**Kick-off: tracked underwater dredging robot, 900 mm class**

Our customers are contractors who clear sludge from tanks, culverts and ponds. Today they drain the place or send divers. They need a tracked robot that loosens the sediment on the bottom and pumps it ashore, while one operator steers from the bank by picture. We plan 60 a year, at a works cost of 30,000 euros each without shore equipment.

**Work**
- Depth 30 m.
- A path 900 mm wide.
- 200 m³/h at 25 m head, with stones up to 40 mm.
- A blocked intake must be cleared by hand on site.
- The tool cuts 80 mm below the track soles and lifts 100 mm clear of them.
- 3 m/min while dredging, 15 m/min in transit, and up a 20 degree bank.
- If oil or power fails, everything stops and the tool stays up.

**Handling**
- It must pass an opening 1,100 mm wide and 1,100 mm high, and be no longer than 2.0 m without its hoses.
- 500 kg, because customers use small truck cranes.
- A dead machine is hauled in by a wire at 8 kN.

**What it connects to**
- Our shore station: 110 l/min of oil at 18 MPa, through 50 m of DN25 pressure and return hose, with a DN12 drain.
- One cable with 24 V at 8 A, a data pair and a video pair.
- Lay-flat discharge hose of 102 mm bore.

**Our shop**
We are a steel fabrication and machining shop, and a local foundry casts for us in sand. It can't pour high-chromium iron, and there is no money for press or mould tools.

## Design

**What 110 litres a minute and 30 metres allow**

I start with the oil. At 1,800 rpm a 45 cm³ pump motor needs 81 l/min, and I set its regulator to 85. A loosening auger takes 21 and the tracks 1.2 each at dredging speed. That makes 108.4 of the 110 l/min. Moving the lift takes 3.5 more, so the auger slows for a moment. I allow 1.6 MPa for the long hoses, still to be tested, and a relief valve holds every motor to 16 MPa.

Five functions with two lines each would mean ten 50 m hoses. With the valves on the robot, the three given hoses are enough. The valves then need a dry place at 0.3 MPa. Sealing the whole hull loses: on a 590 x 660 mm lid opening, a 5 mm plate would see 0.34 x 0.3 x 590² / 5², about 1,400 MPa, and some 230 litres of air would take 230 kg off the tracks. So the hull floods, and only the valve housing, lamps, camera and pump coupling stay dry. The housing's cast aluminium cover has a 10 mm roof, which sees 0.41 x 0.3 x 233² / 10², about 67 MPa.

**Where the pump rides**

Inside the hull a pump would need a swinging suction hose, where stones lodge. It also doesn't fit. Pump and motor are 605 mm long and the valve block 370, against 829 mm of floor, and there are only 409 mm under the deck. So the pump sits on the tool, straight above the auger, and leans back 35 degrees with the hood just off the ground. The suction path is then a short square neck with a hand hole for clearing it.

The grate's four openings are 44 x 44 mm. Behind them I keep every passage at least as wide: the vanes are 49 mm high, and the scroll stands at least 46 mm off the 240 mm impeller. This nearly concentric volute passes the stones but costs efficiency, which adds to the miss in flow and head below. The flights pass the hood at 46 mm, and the blade's screw heads inside it at 41.

At 1,800 rpm the impeller's rim runs at 22.6 m/s, and u²/2g is 26 m. The motor gives about 100 N m, or 18.8 kW. The full duty of 200 m³/h at 25 m is 13.6 kW of water power, which asks for 72 % efficiency. I don't expect that from a semi-open impeller.

Chromium iron would wear longest, but our foundry can't pour it. The impeller is hardened cast 42CrMo4, the volute ductile iron with 9 mm walls, and a laser-cut wear plate on shims lets the vane gap be reset. Two taper roller bearings carry the shaft. A carbide face seal and an oil chamber guard them.

**An auger motor that doesn't widen the machine**

Two opposed sets of 220 mm flights feed the middle. A motor bolted outside the hood would add its 146 mm, and bring the machine to about 1,150 mm with hose protection. That misses the opening. I put it in a fixed pod inside a 160 mm drum on the auger's right end, so only the pod's flange, the hose ends and their fender stand out. The motor gives 300 N m, 370 at its peak, which is 2.7 to 3.4 kN at the flights' rim. Whether that loosens packed sludge is to be tested. Cross-port relief valves limit a jam. Two spherical roller bearings align themselves in the welded hood.

**Tracks and lift**

The tracks are bought rubber, 180 mm wide with 72 mm pitch. A 12-tooth sprocket moves 864 mm a turn, so 15 m/min is 17.4 rpm. On the bank the weight pulls back with 1.9 kN. I allow 1.7 kN for soft ground and 1 kN for hoses, 4.6 kN in all. At a pitch radius of 137.5 mm, two motors of 500 N m pull 7.3 kN.

The cost aim settles the drive. A 315 cm³ orbital motor turns each sprocket directly, without a reducer, for which there would be only 39 mm a side anyway. Its shaft shouldn't carry the track, so a separate hollow shaft runs in two 30210 taper bearings. With the idler's spring at its stop (9.2 kN) and peak pull (4.6 kN), the outer bearing sees about 28 kN, against a static rating near 90.

Two 40/25 cylinders lift the tool by pulling. Each gives 766 mm² x 16 MPa = 12.3 kN. The lever is shortest at full drop, 169 mm, which leaves 4.1 kN m. Tool, auger, rotor and 40 kg of sediment weigh 234 kg; even if all of it hung at the auger, 533 mm out, it would need 1.2 kN m.

The frame is two bent 6 mm beams joined by 80 x 60 x 4 box tubes. If the front tube alone took the whole weight, it would see 2.8 kN x 198 mm, from the track's middle to the hull's rail, / 18,700 mm³ = 30 MPa.

**Making sixty a year**

Plates and sheets are laser-cut, and most are bent or welded without tools of their own. The auger's half-turn flights need a simple shop-made form to bring them to their pitch. Shafts, rollers and drive housings are turned. Idlers, pump bodies and the valve cover are sand-cast with draft, and machined where they seat or seal. Motors, valves, cylinders, bearings, seals, tracks and wet-mate plugs are bought.

Twelve hoses lead from the valve block to the motors and cylinders. Those to the tool hang in free bows with slack for its whole drop. The pressure and return couplings have opposite genders and the drain's is smaller, so none can be swapped.

The frame, hull, hood and auger are welded and painted first. Wheels and drives go on the beams, then the tracks, hull and valve housing. Pump and auger are built into the hood, which is pinned on last, before the lid. For service the lid comes off with 38 screws. No lead passes through the valve cover, as all enter through the block, but the return hose, the lamp and camera cables and some lift, track and auger hoses run above it and have to come off first.

**Check against the brief**

What must change below isn't in the model yet, and holds up its release.

- Path: met. The blade cuts 900 mm. In a hood of 900 it would cut only 870 and miss 15 mm a side, so the hood is 930 mm wide.
- Depth: the cover's 67 MPa stay under the 80 or so at which untreated A356 yields. Sealing at 30 m is to be tested, and the metal face seals need a higher rating: theirs is 3 bar, and the water alone brings 2.9.
- Stones: met as drawn, with 44 mm at the grate, but only 41 past the blade's screw heads, which 1 mm of weld distortion uses up. Flatter heads or a hood of larger radius must make room there.
- Flow and head: both together I expect to miss for want of power. The curve is to be tested. Question to you: does a smaller flow at 25 m do, or can the shore station give more oil, for a larger pump motor?
- Hand clearing: to be tested. A round 80 mm hole in the neck would pass fingers and a hook, but be tight for a gloved hand, so it is an oblong of 80 x 120 mm. Auger and impeller must keep still meanwhile. The tool is set down and the shore station's oil pump switched off. With the 24 V still on, opening the pump's valve lets out the pressure left in the hose. The 24 V is then cut, and the pressure hose uncoupled from the robot and laid beside whoever reaches in. Without it no oil can drive either motor. Water running back from the discharge hose could still turn the impeller as the blockage gives way. So before the neck is opened, that hose's clamp is loosened to drain it, and the hose is taken off its tail.
- Cut and lift: met. The blade reaches 98 mm below the soles, and the lowest point of the raised tool is 130 mm above them.
- Speed: 15 m/min is met, as 17.4 rpm take 5.5 l/min of the 8 that each track's valve passes. 3 m/min is only 3.5 rpm, and how evenly the motors turn there is to be tested.
- Bank: the pull is met, but 4.6 kN ask for 0.87 of the 5.3 kN pressing on the tracks, more grip than wet ground is likely to give. Deeper lugs or help from the wire are to be worked out; grip and tipping are to be tested, as the tool hangs far forward.
- Failure of oil or power: met by layout when the supply fails, but missed if a lift hose on the robot bursts, as the counterbalance valves sit at the valve block. They must sit on the cylinders' rod ports, or a burst drops the tool on whoever is under it. Their room and pilot lines on the moving barrels are to be worked out, and what then lies under the lift's valve. The valves spring to rest, counterbalance valves hold the tool, and brakes of 400 N m a side hold 5.8 kN, against the bank's 1.9.
- Size: met. It is about 1,005 mm wide, 950 high at most, and 1,815 long with the tool fully down.
- Mass: missed. Frame, hull and drives 303 kg, running gear 68, cylinders 8, tool 156, auger 25 and rotor 13 make 573 kg. Each of the two lifting eyes then takes 2.8 kN, within its 350 kg sideways rating if the slings hang upright, but customers need a larger crane. Two slings from one hook need to be at least 1.5 m long: they then slant 16 degrees and pull 2.9 kN each, still within the rating's 3.4. That leaves 2 x 350 x cos 16° - 573 = 100 kg for water and sludge, but the flooded hull holds some 230. The crane must raise it slowly through the surface, so that the hull drains on the way. At least 73 kg must come out; where is to be worked out, but not only at the rear, as the tool hangs far forward.
- Hauling: met. The 12 mm lug has 15 mm behind its hole, so 8,000 / (2 x 15 x 12) = 22 MPa. The 548 mm tie tube that carries it sees 8 kN x 548 / 4 = 1.1 kN m, about 50 MPa, and its steel yields at 235.
- Supply: the current is met. Five coils, two lamps and the camera draw 7.2 A of the 8, and the board and sensors, with 0.1 A at 5 V, at most 0.1 more. The oil leaves only 1.6 l/min while dredging, which an error of 2 % in the pump's regulator uses up, so the flows are to be measured. Moving the lift too would take 111.9 and miss the 110 by 1.9, so the board then slows the auger to 12 l/min, which makes 102.9 in all and leaves 7.1 for such errors.
- Shore connections: met. The three hoses have couplings of their sizes, and the tail suits the 102 mm hose. The cable's six poles carry 24 V, data and video.
- Picture: a camera and a lamp look ahead; what they show in stirred-up sludge is to be tested.
- Works cost: not costed, so the 30,000 euros aren't shown. Parts must be priced and shop hours counted for sixty a year.

The iron volute will wear sooner than chromium iron. How long it lasts is to be tested. Question to you: may it be a spare part?

design.py (build123d, millimetres) builds the pieces and their assembly, and ends with product, the parts list, where each made piece names the folder of its shop programs. Its other words: bodies: what moves as one, the first standing still; joins: how the copies of a body hold; joints: a tree, each at 0 in the pose drawn; stops: copies that meet at the end of a range; loops: pins that close a linkage; couples: gears, screws, belts and cables; springs: their two ends; cables: drawn only; order: each copy with the way it comes from, and how far; show: about six seconds of the product at work; digs: goes into the ground; yearly: how many are made in a year; spec: the ratings, loads, sizes and flows of such a product; drives: what moves each axis; tools: tool points with their payload. Part 1 of 5:

FILE: design.py
"""Tracked underwater dredging robot, 900 mm class. +y is forward, +x the robot's right, z up; y = 0 is the lid's rear row of screws."""

import math
from functools import cache

from build123d import *


SIDES = (-1, 1)  # left, right
PITCH = {3: 0.5, 4: 0.7, 5: 0.8, 6: 1, 8: 1.25, 10: 1.5, 12: 1.75, 16: 2, 20: 2.5}  # ISO 261 coarse
CLEAR = {3: 3.4, 4: 4.5, 5: 5.5, 6: 6.6, 8: 9, 10: 11, 12: 13.5, 16: 17.5, 20: 22}  # ISO 273 medium
M8_FINE, M12_FINE, M20_FINE, M27_FINE, M36_FINE = (8, 1), (12, 1.5), (20, 1.5), (27, 2), (36, 2)  # nipples, glands, sockets, cartridges and bulkhead couplings: diameter, pitch
G14, G38, G34 = (13.157, 1.337), (16.662, 1.337), (26.441, 1.814)  # ISO 228 pipe threads: diameter, pitch
STUD_L = {G14: 12, G38: 12, G34: 16}  # ISO 1179
PORT_TAP = {thread: length + 3 for thread, length in STUD_L.items()}
TAP_DRILL = {G14: 11.8, G38: 15, G34: 24.5, (8, 1.25): 6.8, (12, 1.75): 10.2}  # all others: diameter less pitch
WASHER_T = 2.5  # ISO 7089 M12
SEAT, GRIP = 0.013, 0.02  # a shaft is this much over a bearing's bore, m5; a housing this much under its ring, N7
SLIP, PRESS = 0.014, 0.05  # an axle is this much under a ring that stands still, g6; a seal's carrier is this tight
SMALL_SEAL, LARGE_SEAL = (38, 55), (73, 95)  # toric metal face seals, two like rings each: bore, the seat's ramp at its widest
SEAL_RAMP, RAMP_L, SEAL_LIP = 10, 7, 0.25  # the toric is wedged on a ramp of so many degrees and this length, behind a lip so high
SEAL_W, SEAL_SEAT, CARRIER_BACK = 20, 9, 5  # a pair as fitted, the depth of each ring's seat, the wall behind it
LEAD = 0.5  # lead-in chamfer
EDGE_BREAK, RIM_BREAK = 0.3, 0.5  # where a hand meets them: on the cut edges of large sheets, on the turned rims of castings
CRUSH, CRUSH_CORD = 2.7, 2  # a chamfer round a spigot, and the O-ring that it squeezes by a fifth
DRAFT = 2  # sand castings, degrees

# Rubber tracks 180 x 72 x 37. Their frame: x forward from the sprocket, y up, z across
GAUGE, AXLE_Y = 720, 15
TRACK_W, TRACK_PITCH, TRACK_LINKS, TEETH = 180, 72, 37, 12  # pitch and links
WHEEL_R, CARCASS, TREAD = 130, 20, 15
AXLE_Z = WHEEL_R + CARCASS + TREAD
WHEELBASE = (TRACK_LINKS - TEETH) * TRACK_PITCH / 2
GUIDE_GAP, GUIDE_W, GUIDE_H, WINDOW_L = 26, 14, 20, 42
SPROCKET_T, TOOTH_H, TOOTH_ROOT, TOOTH_TIP = 20, 19, 38, 18
SPROCKET_PILOT, SPROCKET_PCD, CAP_T = 60, 86, 3

# Track beams, rollers and idlers
BEAM_IN, BEAM_T, BEAM_R = 120, 6, 8  # bent to +1/0, so that the axle screws draw the legs in
BEAM_TOP, BEAM_LOW, BEAM_FLAT = 46, -92, 31
BEAM_FROM, WEB_TO, BEAM_TO = 160, 730, 955
ROLLER_D, ROLLER_AT, ROLLER_TREAD_OUT, WAIST_D, HUB_D = 120, (245, 405, 615), 47, 62, 76
TREAD_IN, TREAD_EDGE = GUIDE_GAP / 2 + GUIDE_W + 3, 2  # twin treads run on the unbroken rubber beside the guide lugs
ROLLER_DROP = WHEEL_R - ROLLER_D / 2
IDLER_TREAD_OUT, IDLER_GROOVE_D, IDLER_RIM_IN, IDLER_WEB, IDLER_HOLE, IDLER_HOLE_PCD = 43, 214, 198, 8, 40, 140
IDLER_HOLES, IDLER_PAD_R, IDLER_PAD_H = 6, 12, 8  # between the web's holes, pads inside the rim feed the web and the lower tread as the casting freezes
IDLER_PADS = [360 * (k + 0.5) / IDLER_HOLES for k in range(IDLER_HOLES)]
B6204, B22209 = (20, 47, 14, 28.6), (45, 85, 23, 55)  # bore, outside, width, inner ring
COLLAR_D, HUB_GAP, HUB_BORE, AXLE_TAP = 64, 9, 41, 26
WHEEL_SPACER, END_FLOAT = (25, 2), 0.15  # tube and wall; a wheel's float to each side
BEARING_IN = CARRIER_BACK + SEAL_W
FORK_W, FORK_T, FORK_H, FORK_FROM, BRIDGE_T = BEAM_IN - 2, 6, 56, 755, 20
SHOE_L, SHOE_H, SHOE_T, SHOE_PLAY, RETAINER_D, RETAINER_T = 40, 28, 8, 0.6, 46, 5
TAKE_UP, RECOIL = (-30, 10), 20  # the idler's travel in its slots, and how far it yields to a stone in the track
SPRING_D, SPRING_BORE, SPRING_FREE, SPRING_L, SPRING_RATE = 50, 25.5, 178, 155, 215  # ISO 10243: 4.9 kN as fitted, 9.2 kN at the stop
STOP_SLEEVE, SPRING_SEAT_T = (25, 2), 10
BLOCK_AT, BLOCK_T, BLOCK_LOW, TENSION_SCREW = 480, 15, -72, 300
SPANNER_WINDOW, SPANNER_WINDOW_Y, WASH_HOLE = (28, 84), -18, (100, 56)
LASHING_HOLE, LASHING_AT, LASHING_Y = 32, (325, 690), -10  # the transport straps hook into the beams' outer legs, 2 kN each

# Travel drive, along its axis from the motor's flange
DRIVE_X, DRIVE_PCD, DRIVE_SPIGOT, DRIVE_BORE = 239, 132, 100, 32
HOUSING_FLANGE, HOUSING_FLANGE_T, HOUSING_D, HOUSING_L, DRIVE_PLUG_AT = 155, 35, 110, 82, 17
DRIVE_PLATE_T, DRIVE_PLATE_R, DRIVE_PLATE_TO, DRIVE_PLATE_LOW = 20, 82, 220, -66
# Taper roller bearings: bore, outside, width, inner and outer ring's width, roller, rollers, race angle, roller angle, apex, apex to roller
T30210 = (50, 90, 21.75, 20, 17, 9.4, 20, 15.996, 14.12, -127.99, 143.474)
T30207 = (35, 72, 18.25, 17, 15, 8.7, 17, 13.856, 11.931, -117.359, 129.395)
CUP_BACKS, END_CAP, CARRIER_D, CARRIER_LAND = (43, 51), (42, 7), 108, 60
SHAFT_FROM, SHAFT_FLANGE, NUT_T, NUT_PITCH = 8, 108, 11, 1.5
SHAFT_FLANGE_AT = HOUSING_L - SEAL_SEAT + BEARING_IN
SPROCKET_AT = GAUGE / 2 - DRIVE_X - SPROCKET_T / 2
TRAVEL_MOTOR_L, TRAVEL_FLANGE, TRAVEL_FLANGE_T, TRAVEL_PORTS, TRAVEL_PORT_H = 200, 118, 18, (-180, -145), 62
KEY_10, KEY_8 = (10, 8, 50, 5), (8, 7, 32, 4)  # DIN 6885: width, height, length, depth in the shaft
KEYWAY = 3.3  # depth in the hub

# Centre frame
CROSS_W, CROSS_H, CROSS_Z, CROSS_Y, TUBE_WALL, TUBE_R = 80, 60, 150, (330, 820), 4, 8
CROSS_L = GAUGE - BEAM_IN - 2 * BEAM_T
TIE_Y, TIE_L = 145, CROSS_L - 2 * DRIVE_PLATE_T  # takes the tracks' pull off the drive plates
TOW_LUG_T, TOW_HOLE, TOW_AT = 12, 22, (108, 212)  # y, z; clear of the travel motors' way in
RAIL_W, RAIL_H, RAIL_X, RAIL_FROM, RAIL_TO = 50, 90, 162, 110, 860
RAIL_Z = CROSS_Z + CROSS_H / 2
BOSS_D, BOSS_Y = 32, (150, 320, 490, 660)
ARM_X, TOWER_GAP, TOWER_T, STAY_D, STAY_TAP = 225, 60, 8, 30, 20
PIVOT, CYLINDER_BASE = (960, 330), (850, 615)  # y, z

# Hull
HULL_W, HULL_T, HULL_R = 750, 3, 6
HULL_REAR, HULL_FRONT, CHAMFER = -90, 745, 105
BELLY_Z, KNUCKLE_Z, SPONSON_Z, WALL_TOP = 290, 345, 385, 702
BELLY_W, KEEL_W, FLOOR_R = 520, 440, 4
CHEEK = ((905, 485, 20), (900, 575, 60), (862, 690, 30))  # y, z, radius
STAYS, EYE_AT = ((830, 660), (870, 565)), (700, 662)
EYE_DOUBLER_FROM = (610, 616)  # y, z
FLOOD_SLOT, FLOOD_SLOT_W, VENT_SLOT = ((685, 590), (720, 558), (685, 502)), 24, (-240, 633, 72, 8)
DECK_T, DECK_LAP, GASKET_T, LID_T, LID_EDGE = 8, 20, 2, 5, 24
LID_PITCH, LID_GAPS = 70, (9, 10)
LID_W, LID_L = (LID_PITCH * n for n in LID_GAPS)
LID_Z = WALL_TOP + DECK_T + GASKET_T
LID_TOP = LID_Z + LID_T
LID_SCREWS = [(LID_PITCH * i - LID_W / 2, LID_PITCH * j) for i in range(LID_GAPS[0] + 1) for j in range(LID_GAPS[1] + 1) if i in (0, LID_GAPS[0]) or j in (0, LID_GAPS[1])]
BULKHEAD_X, BULKHEAD_Z, UMBILICAL_D = (-110, 0, 110), 600, 37  # drain, pressure, return; DN25 hoses
BULKHEAD_THREADS, BULKHEAD_FLATS, BULKHEAD_NUT_T = (M27_FINE, M36_FINE, M36_FINE), {M27_FINE: 36, M36_FINE: 46}, 9
DOUBLER_W, DOUBLER_FROM, DOUBLER_T = 290, 565, 8
CABLE_ENTRY, LOOM_ENTRY = (190, 540), (172, 605)  # x, z
SENSOR_ENTRY = (105, 400)  # x, z
HOSE_HOLE, LOOM_HOLE = 80, 42
SIDE_HOLE, LIFT_HOLE = (318, 470), (ARM_X, 650)  # x, z
FRONT_HOLES = [(s * x, z) for s in SIDES for x, z in (SIDE_HOLE, LIFT_HOLE)]
FLOOR_HOLES = [(s * (DRIVE_X + sum(TRAVEL_PORTS) / 2), AXLE_Y) for s in SIDES]
GUARD_T, GUARD_L, GUARD_OUT, GUARD_IN, GUARD_KNEE, GUARD_LOW = 2, 1050, 460, 300, 338, 280
GUARD_Y, GUARD_SCREW_X, GUARD_SCREWS = HULL_REAR + GUARD_L / 2, 330, (-285, -95, 95, 285)

# Valve housing, from the middle of the block's top
MANIFOLD_W, MANIFOLD_L, MANIFOLD_T, MANIFOLD_Y = 300, 370, 65, 380
MOUNT_D, MOUNT_H, MOUNTS = 40, 30, [(x, y) for x in (-100, 100) for y in (-130, 130)]
MANIFOLD_TOP = BELLY_Z + HULL_T + MOUNT_H + MANIFOLD_T
STATIONS = (-113, -65, -17, 31)  # left track, right track, lift, auger
LIFT_STATION, SANDWICH_H = STATIONS[2], 40  # under the lift's valve lies a counterbalance valve, under the others a pressure compensator
VALVE_SCREWS = ((-21.5, -15.5), (-21.5, 15.5), (19, -16.25), (19, 16.25))  # ISO 4401-03
VALVE_AB, VALVE_PT, VALVE_PORT, VALVE_GRIP = 8.75, 10.4, 7, 40  # ISO 4401-03
PUMP_STATION, PUMP_VALVE_SCREWS = (-23, 95), [(x, y) for x in (-27, 27) for y in (-23, 23)]  # ISO 4401-05
PUMP_VALVE_AB, PUMP_VALVE_PT, PUMP_VALVE_PORT, PUMP_VALVE_GRIP = ((-10.3, -1.6), (10.3, -1.6)), ((0, -16.7), (23.8, 9.5)), 11, 30  # ISO 4401-05
GALLERY_X, GALLERY_Z, PORT_Z, FEED_TILT, FEED_L = 21, -44, -17, 14, 49  # the galleries' ends leave room for a 32 mm socket or ring spanner
PUMP_PORT_Y, PUMP_PORT_Z, PUMP_PASSAGE, PUMP_AB_L, PUMP_FEED_L = 89, -20, 14, 22, 50
PORT_RUN_OUT = 11  # a G 3/4 port is drilled so much deeper than its thread
REGULATOR_AT, REGULATOR_STUD, REGULATOR_L = 22, 14, 52  # the pump's flow regulator lies in its feed port, under the hose's adaptor
RELIEF_NOSE, RELIEF_L, RELIEF_STUD, SPILL_AT, SPILL_D = 25, 52, 15, 30, 16  # the main relief cartridge, and the cross drilling from its waist to the return gallery
VENT_PORT_X, VENT_STUD = -90, 14
COVER_W, COVER_L, COVER_H, COVER_R, COVER_TOP, COVER_FLANGE = 264, 334, 156, 28, 10, 14
COVER_WALL, COVER_CORE_DRAFT = 11.5, 1.5  # the wall thickens from the roof to the flange, from which the casting is fed
COVER_SEAT_Z, COVER_SEAT_D, COVER_SEAT_IN = 12, 50, 6  # the screws' milled seats: height, the cutter, how far it reaches past a screw's axis
COVER_SEATS = [((s * 142, y), (s, 0)) for s in SIDES for y in (-137, -41, 58, 137)] + [((x, s * 177), (0, s)) for s in SIDES for x in (-55, 55)]  # screw, way out to the flange's edge
COVER_SCREWS = [screw for screw, _ in COVER_SEATS]
GROOVE_W, GROOVE_D, CORD = 4, 2.3, 3
GROOVE_PATH = (COVER_W - 4, COVER_L - 4, COVER_R - 2)
POST_H, POSTS, TRAY_W, TRAY_L, TRAY_T = 100, [(x, y) for x in (-50, 50) for y in (-143, 143)], 116, 300, 3
BOARD_W, BOARD_L, BOARD_T, STANDOFF_H = 100, 190, 1.6, 10
BOARD_SCREWS = [(x, y) for x in (-44, 44) for y in (-89, 0, 89)]
BOARD_Z = POST_H + TRAY_T + STANDOFF_H
SUPPLY_SOCKET, POD_SOCKETS, SENSOR_SOCKETS = (0, -84), [(x, 86) for x in (26, -8, -26)], [(x, 72) for x in (6, -14, 28)]  # lamps and camera; tilt, leak and lift
COIL_SOCKETS = [(s * 43, y) for s in SIDES for y in (-58, -36, -14, 22)] + [(43, 44)]
TILT_AT, TILT_SCREWS, PROBE_AT, SOCKET_H = (0, 120), 40, (-95, 115), 8
TETHER_PORT_X, LEAD_PORT_X, LEAD_PORT_Z, LEAD_RISER_Y, TETHER_RISER, LEAD_RISER = 90, (70, -70, -105, 105), -25, 145, 16, 10  # sockets in the block's ends: tether; lamps, camera and lift sensor

# Lamps and camera, from the front face of the body
POD_D, POD_L, POD_PIVOT, POD_END = 86, 105, 58, 12
GLASS_D, GLASS_T, WINDOW_D, BEZEL_T, BEZEL_PCD = 68, 8, 56, 5, 77
BACK_PLATE_D, BACK_PLATE_HOLE, BACK_PLATE_T, BACK_PLATE_PCD = 64, 30, 4, 48
POD_GASKET_T, POD_SQUEEZE, POD_BORE, POD_SHOULDER, POD_ROOM = 2, 0.4, 60, 26, 26
GLASS_POCKET = GLASS_T + 2 * (POD_GASKET_T - POD_SQUEEZE)
POD_BOARD_D, POD_BOARD_PCD = 58, 48
BRACKET_T, BRACKET_L, BRACKET_R, BRACKET_LUG, BRACKET_SCREWS, CAMERA_BAR = 3, 44, 4, 14, 24, 40
LAMP_H, CAMERA_H = 54, 102
PODS = (((262, 655), 1, LAMP_H), ((262, 45), -1, LAMP_H), ((-220, 655), 1, CAMERA_H))  # place, way it looks, height

# Tool, from the auger's axis: y forward, z along the pump's axis
TILT, LIFT_RANGE = 35, (-22, 18)
ARM_PIVOT, ROD_PIN = (-285, 450), (-15, 400)  # the hood leads the pump's elbow along a floor
ARM_T, ARM_GAP, ARM_BOSS_D, ARM_BOSS_L = 8, 28, 55, 50
BUSH = (25, 32, 20, 39, 3.5)  # bore, outside, length, flange, flange thickness
PIVOT_D, PIN_D, PIN_PLAY, KEEPER_T, KEEPER_W, KEEPER_BITE, KEEPER_SCREWS = 25, 20, 0.08, 4, 22, 4, 44
HOOD_W, HOOD_END_T, HOOD_T, HOOD_R, HOOD_BEND = 930, 8, 4, 160, 5  # a 40 mm stone passes between flights and hood all round
HOOD_FACES, HOOD_LIP = (20, 90, 170), 20
HOOD_FENDER, HOOD_SKID = (190, -15, 30), ((-182, -22, 12), (10, -142, 90))  # corners of the end plates
HOOD_IN = HOOD_W - 2 * HOOD_END_T
BLADE_T, BLADE_LAND, BLADE_SPAN, BLADE_ROW, BLADE_SCREWS = 8, 2, (-50, 45), -32, [150 * k - 375 for k in range(6)]
PIPE_D, PIPE_WALL, PIPE_BORE = 114.3, 6, 102  # DN100
DN100_D, DN100_PCD = 220, 180  # EN 1092-1 PN16
PUMP_DECK_Z, PUMP_DECK_T, PUMP_PILOT, PUMP_PILOT_L, DRIVER_HOLE = 338, 12, 112, 8, 28
NECK_W, NECK_WALL, NECK_R, MOUTH_W, GRATE_T, GRATE_H = 120, 6, 12, 100, 12, 30  # four openings of 44 x 44; every way through the pump is 46 or wider
HAND_HOLE, HAND_HOLE_Z, HAND_SCREWS, HAND_COVER_T = (120, 80), 92, (38, 58), 4  # passes a gloved hand, for clearing grate and impeller's eye
LIFT_SENSOR_AT, LIFT_SENSOR_SCREWS, LIFT_SENSOR_FOOT, LIFT_SENSOR_H = (160, -60), 48, 5, 16
AUGER_D, AUGER_PITCH, FLIGHT_T, FLIGHTS, END_FLIGHTS, FLIGHT_FROM = 220, 150, 8, 5, 2, 13.5
ROOT_GAP = 0.18  # for the butt weld between two flights
CORE_D, CORE_WALL, CORE_ENDS, PLUG_L, PLUG_PLAY, HOOD_MOUTH = 60, 5, (402, 252), 50, 0.3, 280  # the tube's ends, left and right of the middle

# The auger's ends, outward from those of its tube. Its motor lies in a fixed pod, inside a drum on the right end
STUB_COLLAR_D, STUB_COLLAR_L, STUB_NECK = 68, 8, 55
AUGER_BEARING_AT = STUB_COLLAR_L + BEARING_IN
STUB_END, CARTRIDGE_MOUTH = AUGER_BEARING_AT + B22209[2] + 1, AUGER_BEARING_AT - SEAL_SEAT
HOOD_FACE_AT = [HOOD_W / 2 - end for end in CORE_ENDS]
CARTRIDGE_D, CARTRIDGE_FLANGE, CARTRIDGE_T, CARTRIDGE_PCD, AUGER_SHIM_T, ABUTMENT_D, END_SEAL = 110, 148, 8, 128, 4, 76, (62, 8)
DRUM_D, DRUM_WALL, DRUM_RING_T, DRUM_GAP = 160, 5, 6, 4
MOTOR_POD_D, MOTOR_POD_WALL, MOTOR_POD_FLANGE, MOTOR_POD_PCD, MOTOR_POD_PILOT, AUGER_MOTOR_AT = 140, 4, 190, 168, 8, 67
MOTOR_POD_SPIGOT, MOTOR_POD_SPIGOT_L, TUBE_PLAY, WELD_GROOVE = 148, 5, 1, 4  # the hood's hole passes the tube with its bead and paint, and centres the flange
SPLINE, SPLINE_FROM, SPLINE_TO = (6, 26, 32, 6), 18, 53  # ISO 14: teeth, minor and major diameter, width
FENDER_W, FENDER_T, FENDER_SPAN, FENDER_H = 50, 4, 132, 50
SAE_A_SPIGOT, SAE_A_BOLTS, AUGER_FLANGE_T, AUGER_MOTOR_L = 82.55, 106.4, 14, 146  # SAE J744 A

# Slurry pump, along its axis from the suction face
FLANGE_GASKET_T = 2
SUCTION_BOSS, SUCTION_D, SUCTION_FACE, SUCTION_TOP, SUCTION_PCD, OPENING = 16, 274, 30, 42, 259, 242
WEAR_T, WEAR_SHIM_T, WEAR_PCD, EYE_D = 10, 1, 170, 136  # the eye passes all that the grate does
WEAR_Z = SUCTION_TOP + WEAR_SHIM_T
VOLUTE_MID, VOLUTE_IN, VOLUTE_WALL, VOLUTE_FILLET, VOLUTE_TOP = 88, 36, 9, 20, 148
CUTWATER_R, TONGUE_W, TONGUE_WAY, SPIRAL_STEP, DUCT_W, OUTLET_Y, OUTLET_T = 164, 10, -60, 6, 92, 220, 20  # nearly concentric, so that a stone passes between the vanes and the blunt tongue
OUTLET_X = CUTWATER_R + 4 * SPIRAL_STEP - DUCT_W / 2
BACK_D, BACK_BORE, BACK_PCD = 190, 120, 164
RING_LEAD, RING_LEAD_ANGLE = 2.5, 30  # the bores' lead-in for their O-rings
IMPELLER_D, VANES, VANE_T, VANE_GAP, SHROUD_Z, SHROUD_T = 240, 3, 13, 1, 103, 12
IMPELLER_HUB, HUB_FROM, HUB_TO, PUMP_KEY_D = 56, 74, 121, 30
BACK_HUB, BACK_VANES, BACK_VANE_W, BACK_VANE_AT, BACK_GAP = 80, 6, 10, 10, 1  # the back vanes throw grit outward; their hub shuts the seal's pocket but for the gap
FACE_SEAL_Z, FACE_SEAL_SEAT, SEAL_POCKET, SEAL_PLATE_T, SEAL_PLATE_BORE, SEAL_PLATE_SPIGOT = 151, (58, 10), 64, 8, 42, 9
OIL_ROOM_D, BARRIER_TOP = 92, 196  # barrier oil lies between the face seal and the lip seal under the bearings
LOWER_CUP, UPPER_CUP, BEARING_TOP, BEARING_FLANGE_T, BEARING_BODY, ADAPTOR_PCD = 210, 305, 315, 16, 120, 96
BEARING_SHIM_T, SPOT_FACE, SEALING_RING_T = 1, (111, 2.5), 1
ADAPTOR_T, ADAPTOR_FLANGE_T, ADAPTOR_IN, ADAPTOR_BAND, MOTOR_Z, COUPLING_Z = 14, 18, 114, (128, 20), 433, 331
MOTOR_SPIGOT, MOTOR_RECESS, MOTOR_PCD, PUMP_FLANGE_T = 125, 11, 160, 18  # ISO 3019-2 125 B4
OIL_PLUG_Z, BARRIER_PLUG_Z, OIL_SPOT_D = 258, 188, 22
COUPLING_D, COUPLING_HUB_L, COUPLING_GAP, SPIDER_T, SPIDER_BORE, JAWS = 65, 35, 20, 15, 30, 4  # jaw coupling, size 28: it takes 0.2 mm of offset and 0.9 degrees
PUMP_SHAFT_TOP = COUPLING_Z + COUPLING_HUB_L
PUMP_MOTOR_L, PUMP_PORTS, PUMP_PORT_H, PUMP_MOTOR_SHAFT_L, PUMP_MOTOR_KEY_AT = 172, (-22, 22), 78, 47, 29
NECK_FLANGE_T, NECK_FLANGE_H, ELBOW_R, TAIL_L, TAIL_D = 18, 36, 102, 85, 105
LAY_FLAT_WALL = 3
# The lay-flat hose's first metres, from the tail's root: along, back, down, half width, half thickness, twist
LAY_FLAT = ((20, 0, 0, 54, 54, 0), (85, 0, 0, 54, 54, 0), (160, 15, 45, 72, 30, -8), (260, 45, 95, 80, 14, -12), (505, 115, 200, 82, 7, 0), (755, 205, 295, 82, 6, 8),
            (1000, 315, 375, 82, 6, 14), (1280, 445, 460, 82, 6, 20), (1545, 595, 530, 82, 6, 26))

UP, DOWN = (Align.CENTER, Align.CENTER, Align.MIN), (Align.CENTER, Align.CENTER, Align.MAX)
FLIP = Rot(180, 0, 0)
SLOPE = math.tan(math.radians(DRAFT))


def polar(r, degrees, centre=(0, 0)):
    return centre[0] + r * math.cos(math.radians(degrees)), centre[1] + r * math.sin(math.radians(degrees))


def ring(d, count, start=0.0, z=0.0):
    """Places on a bolt circle."""
    return [Pos(*polar(d / 2, start + 360 * k / count), z) for k in range(count)]


def facing(origin, way, x=None):
    """A place whose z points along way."""
    return Location(Plane(origin, x_dir=x, z_dir=way))


def outline(*corners):
    """A sketch through corners (x, y) or (x, y, radius)."""
    with BuildSketch() as shape:
        with BuildLine():
            Polyline(*[c[:2] for c in corners], close=True)
        make_face()
        for x, y, radius in (c for c in corners if len(c) > 2 and c[2]):
            fillet(shape.vertices().sort_by_distance((x, y, 0))[0], radius)
    return shape.sketch


def half_section(*corners):
    """The section of a round piece through corners (diameter, z), to be revolved about z."""
    return Plane.XZ * outline(*[(c[0] / 2, *c[1:]) for c in corners])


def bent_section(corners, t, r):
    """The section of a sheet that lies left of the line through corners, bent to the inside radius r."""
    points = [Vector(c) for c in corners]
    left = [(b - a).normalized().rotate(Axis.Z, 90) for a, b in zip(points, points[1:])]
    near, far = [], []
    for k, p in enumerate(points):
        a, b = left[max(k - 1, 0)], left[min(k, len(left) - 1)]
        q, turn = p + (a + b) * (t / (1 + a.dot(b))), a.cross(b).Z
        radii = (0, 0) if abs(turn) < 1e-6 else (r + t, r) if turn > 0 else (r, r + t)
        near.append((p.X, p.Y, radii[0]))
        far.append((q.X, q.Y, radii[1]))
    return outline(*near, *far[::-1])


def level_face(piece, z):
    return next(face for face in piece.faces().filter_by(Plane.XY) if abs(face.center().Z - z) < 0.01)


def dressed(blank, t):
    """A sheet t thick with its cut edges broken on both faces. Holes for screws and pins stay as they are."""
    with BuildPart() as sheet:
        add(blank)
        normals = {}
        for face in sheet.faces():
            for edge in face.edges():
                normals.setdefault(edge, []).append(face.normal_at(edge @ 0.5))
        square = [edge for edge, n in normals.items() if abs(n[0].dot(n[-1])) < 0.01 and abs(edge.length - t) > 0.01]
        chamfer([edge for edge in square if not edge.is_closed or 2 * edge.radius > PIVOT_D + 1], EDGE_BREAK)
    return sheet.part


def bore(places, d, depth):
    """Plain holes down from the places, in the piece being built."""
    with Locations(*places):
        Cylinder(d / 2, depth, align=DOWN, mode=Mode.SUBTRACT)


def drill(places, d, depth):
    """Blind holes that end in the drill's point."""
    bore(places, d, depth)
    with Locations(*[p * Pos(0, 0, -depth) for p in places]):
        Cone(0, d / 2, 0.3 * d, align=DOWN, mode=Mode.SUBTRACT)


def tap_drill(thread):
    return TAP_DRILL.get(thread) or round(thread[0] - thread[1], 1)


def tap(places, size, depth):
    """Blind metric threads, drilled three pitches deeper."""
    drill(places, tap_drill((size, PITCH[size])), depth + 3 * PITCH[size])
    bore(places, size, depth)


def crush_chamfer(d, z, way):
    """Corners of the O-ring's chamfer at the mouth of a bore d, which runs on from z along way."""
    return [(d + 2 * CRUSH, z), (d, z + way * CRUSH)]


def keyseat(key, d, z):
    """The closed keyway in a shaft along z, on its +x side."""
    with BuildSketch(Plane((d / 2 - key[3], 0, z), x_dir=(0, 0, 1), z_dir=(1, 0, 0))) as seat:
        SlotOverall(key[2], key[0])
    extrude(seat.sketch, key[1], mode=Mode.SUBTRACT)


def keyway(key, d):
    """The keyway right through a hub's bore, on its +x side."""
    Box(d / 2 + KEYWAY, key[0], 1000, align=(Align.MIN, Align.CENTER, Align.CENTER), mode=Mode.SUBTRACT)


def key_place(key, d, z):
    return facing((d / 2 - key[3], 0, z), (1, 0, 0), (0, 0, 1))


def keeper_screws(pin, d):
    return [(pin[0] + s * KEEPER_SCREWS / 2, pin[1] - d / 2 + KEEPER_BITE - KEEPER_W / 2) for s in SIDES]


# ---------------------------------------------------------------- Undercarriage

def track_beam_blank():
    half = BEAM_IN / 2 + BEAM_T
    with BuildPart() as beam:
        channel = bent_section(((BEAM_LOW, -half), (BEAM_TOP, -half), (BEAM_TOP, half), (BEAM_LOW, half)), BEAM_T, BEAM_R)
        extrude(Plane.YZ.offset(BEAM_FROM) * channel, BEAM_TO - BEAM_FROM, dir=(1, 0, 0))
        side = outline((BEAM_FROM, BEAM_LOW + 25), (BEAM_FROM + 25, BEAM_LOW), (ROLLER_AT[-1] + 30, BEAM_LOW, 20), (WEB_TO, -2 * BEAM_FLAT, 60), (BEAM_TO, -BEAM_FLAT - 6, 20), (BEAM_TO, BEAM_FLAT, 8),
                       (WEB_TO, BEAM_FLAT), (WEB_TO, BEAM_TOP + 1), (BEAM_FROM, BEAM_TOP + 1))
        extrude(side, half + 1, both=True, mode=Mode.INTERSECT)  # the legs run on as the idler's guides
        with BuildSketch():
            with Locations(*[(x, -ROLLER_DROP) for x in ROLLER_AT]):
                Circle(CLEAR[12] / 2)
            with Locations((WHEELBASE + sum(TAKE_UP) / 2, 0)):
                RectangleRounded(SHOE_L + TAKE_UP[1] - TAKE_UP[0], SHOE_H, 3)
            with Locations(*[(BLOCK_AT + (BLOCK_T + s * (BLOCK_T + SPANNER_WINDOW[0])) / 2, SPANNER_WINDOW_Y) for s in SIDES]):
                RectangleRounded(*SPANNER_WINDOW, 6)  # for a spanner on each of the tension screw's nuts
            with Locations(*[(x, LASHING_Y) for x in LASHING_AT]):
                Circle(LASHING_HOLE / 2)
        extrude(amount=half + 1, both=True, mode=Mode.SUBTRACT)
        with BuildSketch(Plane.XZ.offset(-BEAM_TOP)):
            with Locations(*[(x, 0) for x in ROLLER_AT[1:]]):
                SlotOverall(*WASH_HOLE)
        extrude(amount=BEAM_T, mode=Mode.SUBTRACT)
    return beam.part


def make_track_beam():
    return dressed(track_beam_blank(), BEAM_T)


def drive_plate_blank():
    with BuildPart() as plate:
        with BuildSketch():
            Circle(DRIVE_PLATE_R)
            add(outline(polar(DRIVE_PLATE_R, -85), (DRIVE_PLATE_TO, DRIVE_PLATE_LOW, 12), (DRIVE_PLATE_TO, BEAM_FLAT, 12), polar(DRIVE_PLATE_R, 75)))
            Circle(HOUSING_D / 2 + 0.2, mode=Mode.SUBTRACT)
        extrude(amount=DRIVE_PLATE_T)
        bore(ring(DRIVE_PCD, 4, 45, DRIVE_PLATE_T), CLEAR[12], DRIVE_PLATE_T)
    return plate.part


def make_drive_plate():
    return dressed(drive_plate_blank(), DRIVE_PLATE_T)


def make_tension_block():  # a bulkhead in the beam, welded to its web and both legs
    x, top, corner = BEAM_IN / 2, BEAM_TOP - BEAM_T, BEAM_R + 1
    half = [(20, -28, 15), (x - 16, BLOCK_LOW), (x, BLOCK_LOW), (x, top - corner), (x - corner, top)]
    with BuildPart() as block:
        extrude(outline(*half, *[(-c[0], *c[1:]) for c in half[::-1]]), BLOCK_T, dir=(0, 0, 1))
        bore([Pos(0, 0, BLOCK_T)], CLEAR[20], BLOCK_T)
    return block.part


def box_tube(w, h, length, wall=TUBE_WALL, r=TUBE_R):
    with BuildPart() as tube:
        with BuildSketch():
            RectangleRounded(w, h, r)
            RectangleRounded(w - 2 * wall, h - 2 * wall, r - wall, mode=Mode.SUBTRACT)
        extrude(amount=length)
    return tube.part


def make_cross_tube():
    return box_tube(CROSS_W, CROSS_H, CROSS_L)


def make_drive_tie():
    return box_tube(CROSS_W, CROSS_H, TIE_L)


def make_tow_lug():  # takes the umbilical's strain wire, by which a dead robot is hauled in
    rear, front, (y, z) = TIE_Y - CROSS_W / 2, TIE_Y + CROSS_W / 2 - TUBE_R, TOW_AT
    with BuildPart() as lug:
        extrude(outline((rear, CROSS_Z - 20), (rear, RAIL_Z, TUBE_R - 1), (front, RAIL_Z), (front, RAIL_Z + 10), (y + 12, z + 26, 25), (y - 26, z + 26, 25), (y - 26, RAIL_Z, 30), (rear - 10, CROSS_Z - 20)),
                TOW_LUG_T, dir=(0, 0, 1))
        bore([Pos(*TOW_AT, TOW_LUG_T)], TOW_HOLE, TOW_LUG_T)
    return lug.part


def make_rail():
    return box_tube(RAIL_W, RAIL_H, RAIL_TO - RAIL_FROM)


def make_hull_boss():
    high = BELLY_Z - RAIL_Z - RAIL_H
    with BuildPart() as boss:
        Cylinder(BOSS_D / 2, high, align=UP)
        chamfer(boss.edges().filter_by(GeomType.CIRCLE), LEAD)
        bore([Pos(0, 0, high)], 12, high)  # tapped M12
    return boss.part


def tower_plate_blank():
    rear, foot, notch = HULL_FRONT + 15, CROSS_Z - 15, CROSS_W / 2 + 0.2
    with BuildPart() as tower:
        with BuildSketch():
            add(outline((rear, foot, 5), (CROSS_Y[1] - notch, foot), (CROSS_Y[1] - notch, RAIL_Z, TUBE_R - 1), (CROSS_Y[1] + notch, RAIL_Z, TUBE_R - 1), (CROSS_Y[1] + notch, foot),
                        (CROSS_Y[1] + 55, foot, 5), (CROSS_Y[1] + 55, RAIL_Z + 10, 30), (PIVOT[0] + 62, PIVOT[1], 50), (900, 590, 60), (862, 690, 25), (795, 690, 25), (rear, 420, 200)))
            add(outline((800, 240, 20), (885, 240, 20), (895, 400, 20), (840, 530, 15), (800, 420, 40)), mode=Mode.SUBTRACT)
        extrude(amount=TOWER_T)
        for pin, d in ((PIVOT, PIVOT_D), (CYLINDER_BASE, PIN_D)):
            bore([Pos(*pin, TOWER_T)], d, TOWER_T)  # reamed
            bore([Pos(*p, TOWER_T) for p in keeper_screws(pin, d)], 8, TOWER_T)  # tapped M8
    return tower.part


def make_tower_plate():
    return dressed(tower_plate_blank(), TOWER_T)


STAY_L = HULL_W / 2 - HULL_T - ARM_X - TOWER_GAP / 2 - TOWER_T


def make_cheek_stay():
    with BuildPart() as stay:
        Cylinder(STAY_D / 2, STAY_L, align=UP)
        chamfer(stay.edges().filter_by(GeomType.CIRCLE), 1)
        tap([Pos(0, 0, STAY_L)], 12, STAY_TAP)
    return stay.part


def ramp_d(size, z):
    """The diameter of a face seal's ramp, z above the floor of its seat."""
    return size[1] - 2 * (RAMP_L - z) * math.tan(math.radians(SEAL_RAMP))


def seal_seat(size, floor, way=1):
    """Corners of the seat for one ring of a face seal: lead-in, retaining lip, and the ramp down to its floor. It opens along way."""
    d, lip = size[1], size[1] - 2 * SEAL_LIP
    return [(across, floor + way * z) for across, z in ((d + 0.5, SEAL_SEAT), (lip, SEAL_SEAT - 0.8), (lip, RAMP_L + 0.7), (d, RAMP_L), (ramp_d(size, 0), 0))]


def bearing_seat(size, mouth, way):
    """Corners of the seat for an outer ring, which runs from its mouth along way."""
    return [(size[1] + 2 * LEAD, mouth), (size[1] - GRIP, mouth + way * LEAD), (size[1] - GRIP, mouth + way * size[2])]


def hub_bore(span):
    """One half of a wheel's bore, from its end: a lip that shrouds the collar, the seal's seat and the bearing's. Stood on end, the hub is filled with oil for life before its second collar goes on."""
    floor = span / 2 - BEARING_IN
    return [(COLLAR_D + 2, span / 2 - HUB_GAP), (COLLAR_D + 2, floor + SEAL_SEAT), *seal_seat(SMALL_SEAL, floor), *bearing_seat(B6204, floor, -1), (HUB_BORE, floor - B6204[2])]


def both_halves(half):
    return half_section(*half, *[(c[0], -c[1], *c[2:]) for c in half[::-1]])


def make_roller():
    end, e, side = BEAM_IN / 2 - HUB_GAP, TREAD_EDGE, ROLLER_TREAD_OUT
    with BuildPart() as roller:
        revolve(both_halves([(WAIST_D, TREAD_IN), (ROLLER_D - 2 * e, TREAD_IN), (ROLLER_D, TREAD_IN + e), (ROLLER_D, side - e), (ROLLER_D - 2 * e, side),
                             (HUB_D + 2 * (end - side), side), (HUB_D, end), *hub_bore(BEAM_IN)]), Axis.Z)
    return roller.part


FORK_IN = FORK_W - 2 * FORK_T


def make_idler():
    end, d, e, side = FORK_IN / 2 - HUB_GAP, 2 * WHEEL_R, TREAD_EDGE, IDLER_TREAD_OUT
    mouth = IDLER_RIM_IN / 2 + SLOPE * (side - IDLER_WEB / 2)
    with BuildPart() as idler:
        revolve(both_halves([(IDLER_GROOVE_D, TREAD_IN, 4), (d - 2 * e, TREAD_IN), (d, TREAD_IN + e), (d, side - e), (d - 2 * e, side), (0, side)]), Axis.Z)
        for s in SIDES:
            with BuildSketch(Plane((0, 0, s * side), x_dir=(1, 0, 0), z_dir=(0, 0, -s))) as pocket:
                Circle(mouth)
                with Locations(*[polar(mouth + IDLER_PAD_R - IDLER_PAD_H, a) for a in IDLER_PADS]):
                    Circle(IDLER_PAD_R, mode=Mode.SUBTRACT)
                fillet([v for v in pocket.vertices() if abs(v.Y) > 1], 6)
            extrude(amount=side - IDLER_WEB / 2, taper=DRAFT, mode=Mode.SUBTRACT)
            fillet(level_face(idler, s * IDLER_WEB / 2).edges(), 4)
            fillet(level_face(idler, s * side).inner_wires().edges(), 3)
        revolve(both_halves([(IDLER_HOLE_PCD, IDLER_WEB / 2), (HUB_D + 2 * SLOPE * end, IDLER_WEB / 2, 6), (HUB_D, end), (0, end)]), Axis.Z)
        revolve(both_halves([(0, end), *hub_bore(FORK_IN)]), Axis.Z, mode=Mode.SUBTRACT)
        with BuildSketch():
            with PolarLocations(IDLER_HOLE_PCD / 2, IDLER_HOLES):
                Circle(IDLER_HOLE / 2)
        extrude(amount=IDLER_WEB, both=True, taper=-2 * DRAFT, mode=Mode.SUBTRACT)
    return idler.part


def axle(span):  # its middle stops short of the inner rings, so that they aren't pinched
    end, d, shoulder = span / 2, B6204[0] - SLIP, span / 2 - BEARING_IN - B6204[2] - END_FLOAT
    with BuildPart() as shaft:
        revolve(both_halves([(WHEEL_SPACER[0], shoulder), (d, shoulder), (d, end - LEAD), (d - 2 * LEAD, end), (0, end)]), Axis.Z)
        tap([Pos(0, 0, end), FLIP * Pos(0, 0, end)], 12, AXLE_TAP)
    return shaft.part


def make_roller_axle():
    return axle(BEAM_IN)


def make_idler_axle():
    return axle(FORK_IN)


def seal_cup(size, d, hole):
    """It carries one ring of a face seal, and is pressed on with sealant. Its back is z = 0."""
    rim = CARRIER_BACK + SEAL_SEAT
    with BuildPart() as cup:
        revolve(half_section((hole + 2 * LEAD, 0), (d - 2 * LEAD, 0), (d, LEAD), (d, rim - LEAD), (d - 2 * LEAD, rim), *seal_seat(size, CARRIER_BACK),
                             (hole + 2 * LEAD, CARRIER_BACK), (hole, CARRIER_BACK - LEAD), (hole, LEAD)), Axis.Z)
    return cup.part


def make_seal_collar():  # pressed flush with the axle's end
    return seal_cup(SMALL_SEAL, COLLAR_D, B6204[0] - SLIP - PRESS)


def make_seal_carrier():
    return seal_cup(LARGE_SEAL, CARRIER_D, CARRIER_LAND)


def make_wheel_spacer():
    return pipe(*WHEEL_SPACER, SEAL_W - END_FLOAT)


def make_fork_leg():
    nose = COLLAR_D / 2
    with BuildPart() as leg:
        extrude(outline((FORK_FROM - WHEELBASE, -FORK_H / 2), (nose, -FORK_H / 2, 20), (nose, FORK_H / 2, 20), (FORK_FROM - WHEELBASE, FORK_H / 2)), FORK_T)
        bore([Pos(0, 0, FORK_T)], CLEAR[12], FORK_T)
    return leg.part


def make_fork_bridge():
    with BuildPart() as bridge:
        Box(FORK_W, FORK_H, BRIDGE_T, align=UP)
        bore([Pos(0, 0, BRIDGE_T)], STOP_SLEEVE[0] + 0.4, BRIDGE_T)
    return bridge.part


def make_fork_shoe():  # slides in the beam's slot
    with BuildPart() as shoe:
        with BuildSketch():
            RectangleRounded(SHOE_L, SHOE_H - SHOE_PLAY, 4)
        extrude(amount=SHOE_T)
        bore([Pos(0, 0, SHOE_T)], CLEAR[12], SHOE_T)
    return shoe.part


def make_shoe_retainer():
    return pipe(RETAINER_D, (RETAINER_D - CLEAR[12]) / 2, RETAINER_T)


def make_spring_seat():
    return pipe(SPRING_D, (SPRING_D - CLEAR[20] + 1) / 2, SPRING_SEAT_T)


def make_stop_sleeve():  # welded inside the bridge's hole, it guides the spring and ends the recoil before that is solid
    return pipe(*STOP_SLEEVE, SPRING_L - RECOIL + BRIDGE_T - 3)


def drive_housing_blank():
    seat, floor = T30210[1] - GRIP, HOUSING_L - SEAL_SEAT
    with BuildPart() as housing:
        revolve(half_section((HOUSING_FLANGE - 2, 0), (HOUSING_FLANGE, 1), (HOUSING_FLANGE, HOUSING_FLANGE_T - 1), (HOUSING_FLANGE - 2, HOUSING_FLANGE_T), (HOUSING_D, HOUSING_FLANGE_T),
                             (HOUSING_D, HOUSING_L - 1), (HOUSING_D - 2, HOUSING_L), *seal_seat(LARGE_SEAL, floor), (seat + 2 * LEAD, floor), (seat, floor - LEAD), (seat, CUP_BACKS[1]), (seat - 9, CUP_BACKS[1]),
                             (seat - 9, CUP_BACKS[0]), (seat, CUP_BACKS[0]), (seat, 8), (seat + 2, 7), (DRIVE_SPIGOT, 7), *crush_chamfer(DRIVE_SPIGOT, 0, 1)[::-1]), Axis.Z)
    return housing.part


DRIVE_PLUGS = [facing((*polar(TRAVEL_FLANGE / 2, a), DRIVE_PLUG_AT), (*polar(1, a), 0), (0, 0, 1)) for a in (0, 90, 180)]  # fill on top, level behind, drain below


def make_drive_housing():  # filled with gear oil to its axis, once the motor is on
    with BuildPart() as housing:
        add(drive_housing_blank())
        Box(TRAVEL_FLANGE, TRAVEL_FLANGE, HOUSING_L, align=UP, mode=Mode.INTERSECT)
        bore(ring(DRIVE_PCD, 4, 45, HOUSING_FLANGE_T), CLEAR[12], HOUSING_FLANGE_T)
        bore(DRIVE_PLUGS, G14[0], 20)  # tapped G 1/4
    return housing.part


NUT_AT = CUP_BACKS[0] - T30210[2] - NUT_T
SHAFT_THREAD_TO, RELIEF_W, RELIEF_D = NUT_AT + NUT_T - 1.25, 3, T30210[0] - 2.4
SHAFT_TO = SPROCKET_AT + SPROCKET_T - 1
END_CAP_AT = SHAFT_TO - END_CAP[1] - 1


def make_drive_shaft():  # its flange is painted; the seats are bare steel like the rings on them, and lie in oil behind the face seal
    d, shoulder, land, end = T30210[0], CUP_BACKS[1] + T30210[2], CARRIER_LAND + PRESS, SHAFT_TO
    with BuildPart() as shaft:
        revolve(half_section((DRIVE_BORE + 2, SHAFT_FROM), (d - 2, SHAFT_FROM), (d, SHAFT_FROM + 1), (d, SHAFT_THREAD_TO),  # M50 x 1.5
                             (RELIEF_D, SHAFT_THREAD_TO), (RELIEF_D, SHAFT_THREAD_TO + RELIEF_W), (d + SEAT, SHAFT_THREAD_TO + RELIEF_W), (d + SEAT, shoulder), (land - 2, shoulder), (land, shoulder + 2), (land, SHAFT_FLANGE_AT),
                             (SHAFT_FLANGE - 2, SHAFT_FLANGE_AT), (SHAFT_FLANGE, SHAFT_FLANGE_AT + 1), (SHAFT_FLANGE, SPROCKET_AT - 1), (SHAFT_FLANGE - 2, SPROCKET_AT), (SPROCKET_PILOT - 0.3, SPROCKET_AT),
                             (SPROCKET_PILOT - 0.3, end - 1), (SPROCKET_PILOT - 2.3, end), (END_CAP[0] + 2, end), (END_CAP[0], end - 1), (END_CAP[0], END_CAP_AT), (DRIVE_BORE, END_CAP_AT),
                             (DRIVE_BORE, SHAFT_FROM + 1)), Axis.Z)
        keyway(KEY_10, DRIVE_BORE)
        bore(ring(SPROCKET_PCD, 6, 30, SPROCKET_AT), 12, SPROCKET_AT - SHAFT_FLANGE_AT)  # tapped M12
    return shaft.part


def make_sprocket():
    tooth = outline((WHEEL_R - 8, -TOOTH_ROOT / 2 - 2), (WHEEL_R + TOOTH_H, -TOOTH_TIP / 2, 6), (WHEEL_R + TOOTH_H, TOOTH_TIP / 2, 6), (WHEEL_R - 8, TOOTH_ROOT / 2 + 2))
    with BuildPart() as sprocket:
        with BuildSketch() as disc:
            Circle(WHEEL_R)
            with PolarLocations(0, TEETH):
                add(tooth)
            fillet([v for v in disc.vertices() if abs(math.hypot(v.X, v.Y) - WHEEL_R) < 0.01], 1.5)
            Circle(SPROCKET_PILOT / 2, mode=Mode.SUBTRACT)
            with PolarLocations(86, 6):
                Circle(27, mode=Mode.SUBTRACT)  # lets the mud out
        extrude(amount=SPROCKET_T)
        bore(ring(SPROCKET_PCD, 6, 30, SPROCKET_T), CLEAR[12], SPROCKET_T)
    return sprocket.part


def make_hub_cap():
    with BuildPart() as cap:
        Cylinder(SHAFT_FLANGE / 2 + 3, CAP_T, align=UP)
        bore(ring(SPROCKET_PCD, 6, 30, CAP_T), CLEAR[12], CAP_T)
    return cap.part


# ---------------------------------------------------------------- Hull

def hull_plan(front, inset=0.0):
    """The corners of the hull seen from above, from front left round the rear to front right."""
    x, y, cut = HULL_W / 2 - inset, HULL_REAR + inset, CHAMFER - inset * (2 - math.sqrt(2))
    return [(-x, front), (-x, y + cut), (cut - x, y), (x - cut, y), (x, y + cut), (x, front)]


BELLY = [(-BELLY_W / 2, SPONSON_Z), (-BELLY_W / 2, KNUCKLE_Z), (-KEEL_W / 2, BELLY_Z), (KEEL_W / 2, BELLY_Z), (BELLY_W / 2, KNUCKLE_Z), (BELLY_W / 2, SPONSON_Z)]
APRON = [BELLY[0], *[(*c, FLOOR_R + HULL_T) for c in BELLY[1:-1]], BELLY[-1]]
REAR_WALL = Plane.XZ.offset(-HULL_REAR)


def hull_wall_blank():
    nose = CHEEK[0][0] + 10
    with BuildPart() as wall:
        extrude(Plane.XY.offset(SPONSON_Z) * bent_section(hull_plan(nose), HULL_T, HULL_R), WALL_TOP - SPONSON_Z, dir=(0, 0, 1))
        with BuildSketch(Plane.YZ):  # the sides run on as cheeks beside the lift
            add(outline((HULL_REAR - 1, SPONSON_Z), (HULL_FRONT, SPONSON_Z), *CHEEK, (HULL_FRONT, WALL_TOP), (HULL_REAR - 1, WALL_TOP)))
            for top, foot in zip(FLOOD_SLOT, FLOOD_SLOT[1:]):
                SlotCenterPoint((Vector(top) + Vector(foot)) / 2, top, FLOOD_SLOT_W, mode=Mode.SUBTRACT)
            with Locations(*STAYS):
                Circle((CLEAR[12] + 1) / 2, mode=Mode.SUBTRACT)
            with Locations(EYE_AT):
                Circle(CLEAR[16] / 2, mode=Mode.SUBTRACT)
        extrude(amount=HULL_W, both=True, mode=Mode.INTERSECT)
        extrude(REAR_WALL * outline(*APRON), HULL_T, dir=(0, 1, 0))
        with BuildSketch(REAR_WALL):
            for x, (d, _) in zip(BULKHEAD_X, BULKHEAD_THREADS):
                with Locations((x, BULKHEAD_Z)):
                    Circle(d / 2 + 0.25)
            with Locations(CABLE_ENTRY):
                Circle(M36_FINE[0] / 2 + 0.25)  # passes the plug of the tether's jumper
            with Locations(LOOM_ENTRY):
                Circle(LOOM_HOLE / 2)
            with Locations(VENT_SLOT[:2]):
                SlotOverall(*VENT_SLOT[2:], rotation=90)
        extrude(amount=-HULL_T, mode=Mode.SUBTRACT)
    return wall.part


def make_hull_wall():
    return dressed(hull_wall_blank(), HULL_T)


def make_bulkhead_doubler():  # leads the umbilical's pull into the deck
    x = DOUBLER_W / 2
    with BuildPart() as doubler:
        extrude(outline((-x, WALL_TOP), (-x, DOUBLER_FROM, 20), (x, DOUBLER_FROM, 20), (x, WALL_TOP)), DOUBLER_T, dir=(0, 0, 1))
        for x, (d, _) in zip(BULKHEAD_X, BULKHEAD_THREADS):
            bore([Pos(x, BULKHEAD_Z, DOUBLER_T)], d + 1, DOUBLER_T)
    return doubler.part

def make_eye_doubler():  # leads a lifting eye's load into wall, deck and front wall
    (rear, low), front = EYE_DOUBLER_FROM, HULL_FRONT - HULL_T
    with BuildPart() as doubler:
        extrude(outline((rear, WALL_TOP), (rear, low, 30), (front, low), (front, WALL_TOP)), DOUBLER_T, dir=(0, 0, 1))
        bore([Pos(*EYE_AT, DOUBLER_T)], CLEAR[16], DOUBLER_T)
    return doubler.part


def make_hull_floor():
    x, front = HULL_W / 2 - HULL_T, HULL_FRONT - HULL_T
    plan = hull_plan(front, HULL_T)
    with BuildPart() as floor:
        extrude(Plane.XZ.offset(-front) * bent_section([(-x, SPONSON_Z), *BELLY, (x, SPONSON_Z)], HULL_T, FLOOR_R), front - HULL_REAR - HULL_T, dir=(0, -1, 0))
        extrude(outline(plan[0], *[(*c, HULL_R) for c in plan[1:-1]], plan[-1]), WALL_TOP, dir=(0, 0, 1), mode=Mode.INTERSECT)
        keel = BELLY_Z + HULL_T
        bore([Pos(s * RAIL_X, y, keel) for s in SIDES for y in BOSS_Y], CLEAR[12] + 1, HULL_T)
        bore([Pos(x, MANIFOLD_Y + y, keel) for x, y in MOUNTS], CLEAR[8], HULL_T)
        bore([Pos(x, y, keel) for x, y in FLOOR_HOLES], HOSE_HOLE, HULL_T)
        bore([Pos(0, y, keel) for y in (150, 690)], 30, HULL_T)  # drains
        bore([Pos(s * GUARD_SCREW_X, GUARD_Y + y, SPONSON_Z + HULL_T) for s in SIDES for y in GUARD_SCREWS], CLEAR[8], HULL_T)
    return floor.part


def make_front_wall():
    x = HULL_W / 2 - HULL_T
    with BuildPart() as wall:
        extrude(outline((-x, WALL_TOP), (-x, SPONSON_Z), *APRON, (x, SPONSON_Z), (x, WALL_TOP)), HULL_T, dir=(0, 0, 1))
        bore([Pos(x, z, HULL_T) for x, z in FRONT_HOLES], HOSE_HOLE, HULL_T)
        bore([Pos(*SENSOR_ENTRY, HULL_T)], LOOM_HOLE, HULL_T)
    return wall.part


def lid_sketch(margin, radius):
    with BuildSketch() as shape:
        with Locations((0, LID_L / 2)):
            RectangleRounded(LID_W + 2 * margin, LID_L + 2 * margin, radius)
    return shape.sketch


def deck_blank():
    plan = hull_plan(HULL_FRONT)
    with BuildPart() as deck:
        extrude(outline(plan[0], *[(*c, HULL_R + HULL_T) for c in plan[1:-1]], plan[-1]), DECK_T, dir=(0, 0, 1))
        extrude(lid_sketch(-DECK_LAP, 20), DECK_T, mode=Mode.SUBTRACT)
        bore([Pos(x, y, DECK_T) for x, y in LID_SCREWS], 8, DECK_T)  # tapped M8
    return deck.part


def make_deck():
    return dressed(deck_blank(), DECK_T)


def make_lid_gasket():  # keeps silt out of the flooded hull
    with BuildPart() as gasket:
        extrude(lid_sketch(LID_EDGE, 12), GASKET_T)
        extrude(lid_sketch(-DECK_LAP, 20), GASKET_T, mode=Mode.SUBTRACT)
        bore([Pos(x, y, GASKET_T) for x, y in LID_SCREWS], CLEAR[8], GASKET_T)
    return gasket.part


BRACKET_HOLES = [(x, y + s * BRACKET_SCREWS / 2) for (x, y), _, _ in PODS for s in SIDES]


def lid_blank():
    with BuildPart() as lid:
        extrude(lid_sketch(LID_EDGE, 12), LID_T)
        bore([Pos(x, y, LID_T) for x, y in LID_SCREWS], CLEAR[8] + 0.5, LID_T)
        bore([Pos(x, y, LID_T) for x, y in BRACKET_HOLES], CLEAR[6], LID_T)
    return lid.part


def make_lid():
    return dressed(lid_blank(), LID_T)


def track_guard_blank():
    with BuildPart() as guard:
        section = bent_section(((GUARD_OUT, GUARD_LOW), (GUARD_OUT, GUARD_KNEE), (HULL_W / 2 + 5, SPONSON_Z), (GUARD_IN, SPONSON_Z)), GUARD_T, 3)
        extrude(Plane.XZ * section, GUARD_L / 2, both=True)
        bore([Pos(GUARD_SCREW_X, y, SPONSON_Z) for y in GUARD_SCREWS], CLEAR[8] + 1, GUARD_T)
        with BuildSketch(Plane.YZ.offset(GUARD_OUT)):
            with Locations(*[(s * (GUARD_L / 2 - 120), GUARD_LOW + 24) for s in SIDES]):
                SlotOverall(30, 10, rotation=90)  # sight slots, level with the track's upper run; the straps go to the track beams
        extrude(amount=-GUARD_T, mode=Mode.SUBTRACT)
    return guard.part


def make_track_guard():  # screwed from inside the hull, it draws out sideways for a track change
    return dressed(track_guard_blank(), GUARD_T)


# ---------------------------------------------------------------- Valve housing

def work_port(y, s, z=PORT_Z):
    return facing((s * MANIFOLD_W / 2, y, z), (s, 0, 0), (0, 0, 1))


def gallery_end(gallery, s):
    """Gallery -1 carries the pressure, 1 the return."""
    return facing((gallery * GALLERY_X, s * MANIFOLD_L / 2, GALLERY_Z), (0, s, 0), (0, 0, 1))


def feed_hole(y, gallery):
    return Pos(0, y + gallery * VALVE_PT, 0) * Rot(0, -gallery * FEED_TILT, 0)


def lead_port(x, s):
    return facing((x, s * MANIFOLD_L / 2, LEAD_PORT_Z), (0, s, 0), (0, 0, 1))


TETHER_PORT, LEAD_PORTS, LEAD_PORT_L, LEAD_PORT_TAP = lead_port(TETHER_PORT_X, -1), [lead_port(x, 1) for x in LEAD_PORT_X], MANIFOLD_L / 2 - LEAD_RISER_Y + 4, 18
VENT_PORT, RELIEF_PORT = lead_port(VENT_PORT_X, -1), gallery_end(-1, 1)
SPILL_PORT = work_port(MANIFOLD_L / 2 - SPILL_AT, 1, GALLERY_Z)
LEAD_WAYS = (([TETHER_PORT], M20_FINE, TETHER_RISER), (LEAD_PORTS, M12_FINE, LEAD_RISER), ([VENT_PORT], G34, TETHER_RISER))  # ports, thread, the drilling that rises under the cover
PASSAGE_L, GALLERY_L = MANIFOLD_W / 2 - 11, MANIFOLD_L / 2 + 1
PUMP_VALVE = Pos(PUMP_STATION)
PUMP_FEEDS = [PUMP_VALVE * Pos(p) * Rot(0, -tilt, 0) for p, tilt in zip(PUMP_VALVE_PT, (0, FEED_TILT))]
FEED_PORT, BACK_PORT = PUMP_WORK_PORTS = [work_port(PUMP_PORT_Y, s, PUMP_PORT_Z) for s in SIDES]
# G 3/4 ports in the sides: place, depth of the thread and of its drilling, diameter and depth of the passage beyond
SIDE_PORTS = ((FEED_PORT, REGULATOR_AT + REGULATOR_STUD + 3, REGULATOR_AT + REGULATOR_L, PUMP_PASSAGE, PASSAGE_L - 1 + PUMP_STATION[0]),
              (BACK_PORT, PORT_TAP[G34], PORT_TAP[G34] + PORT_RUN_OUT, PUMP_PASSAGE, PASSAGE_L - 1 - PUMP_STATION[0]),
              (SPILL_PORT, PORT_TAP[G34], PORT_TAP[G34] + PORT_RUN_OUT, SPILL_D, MANIFOLD_W / 2 + GALLERY_X - 5))
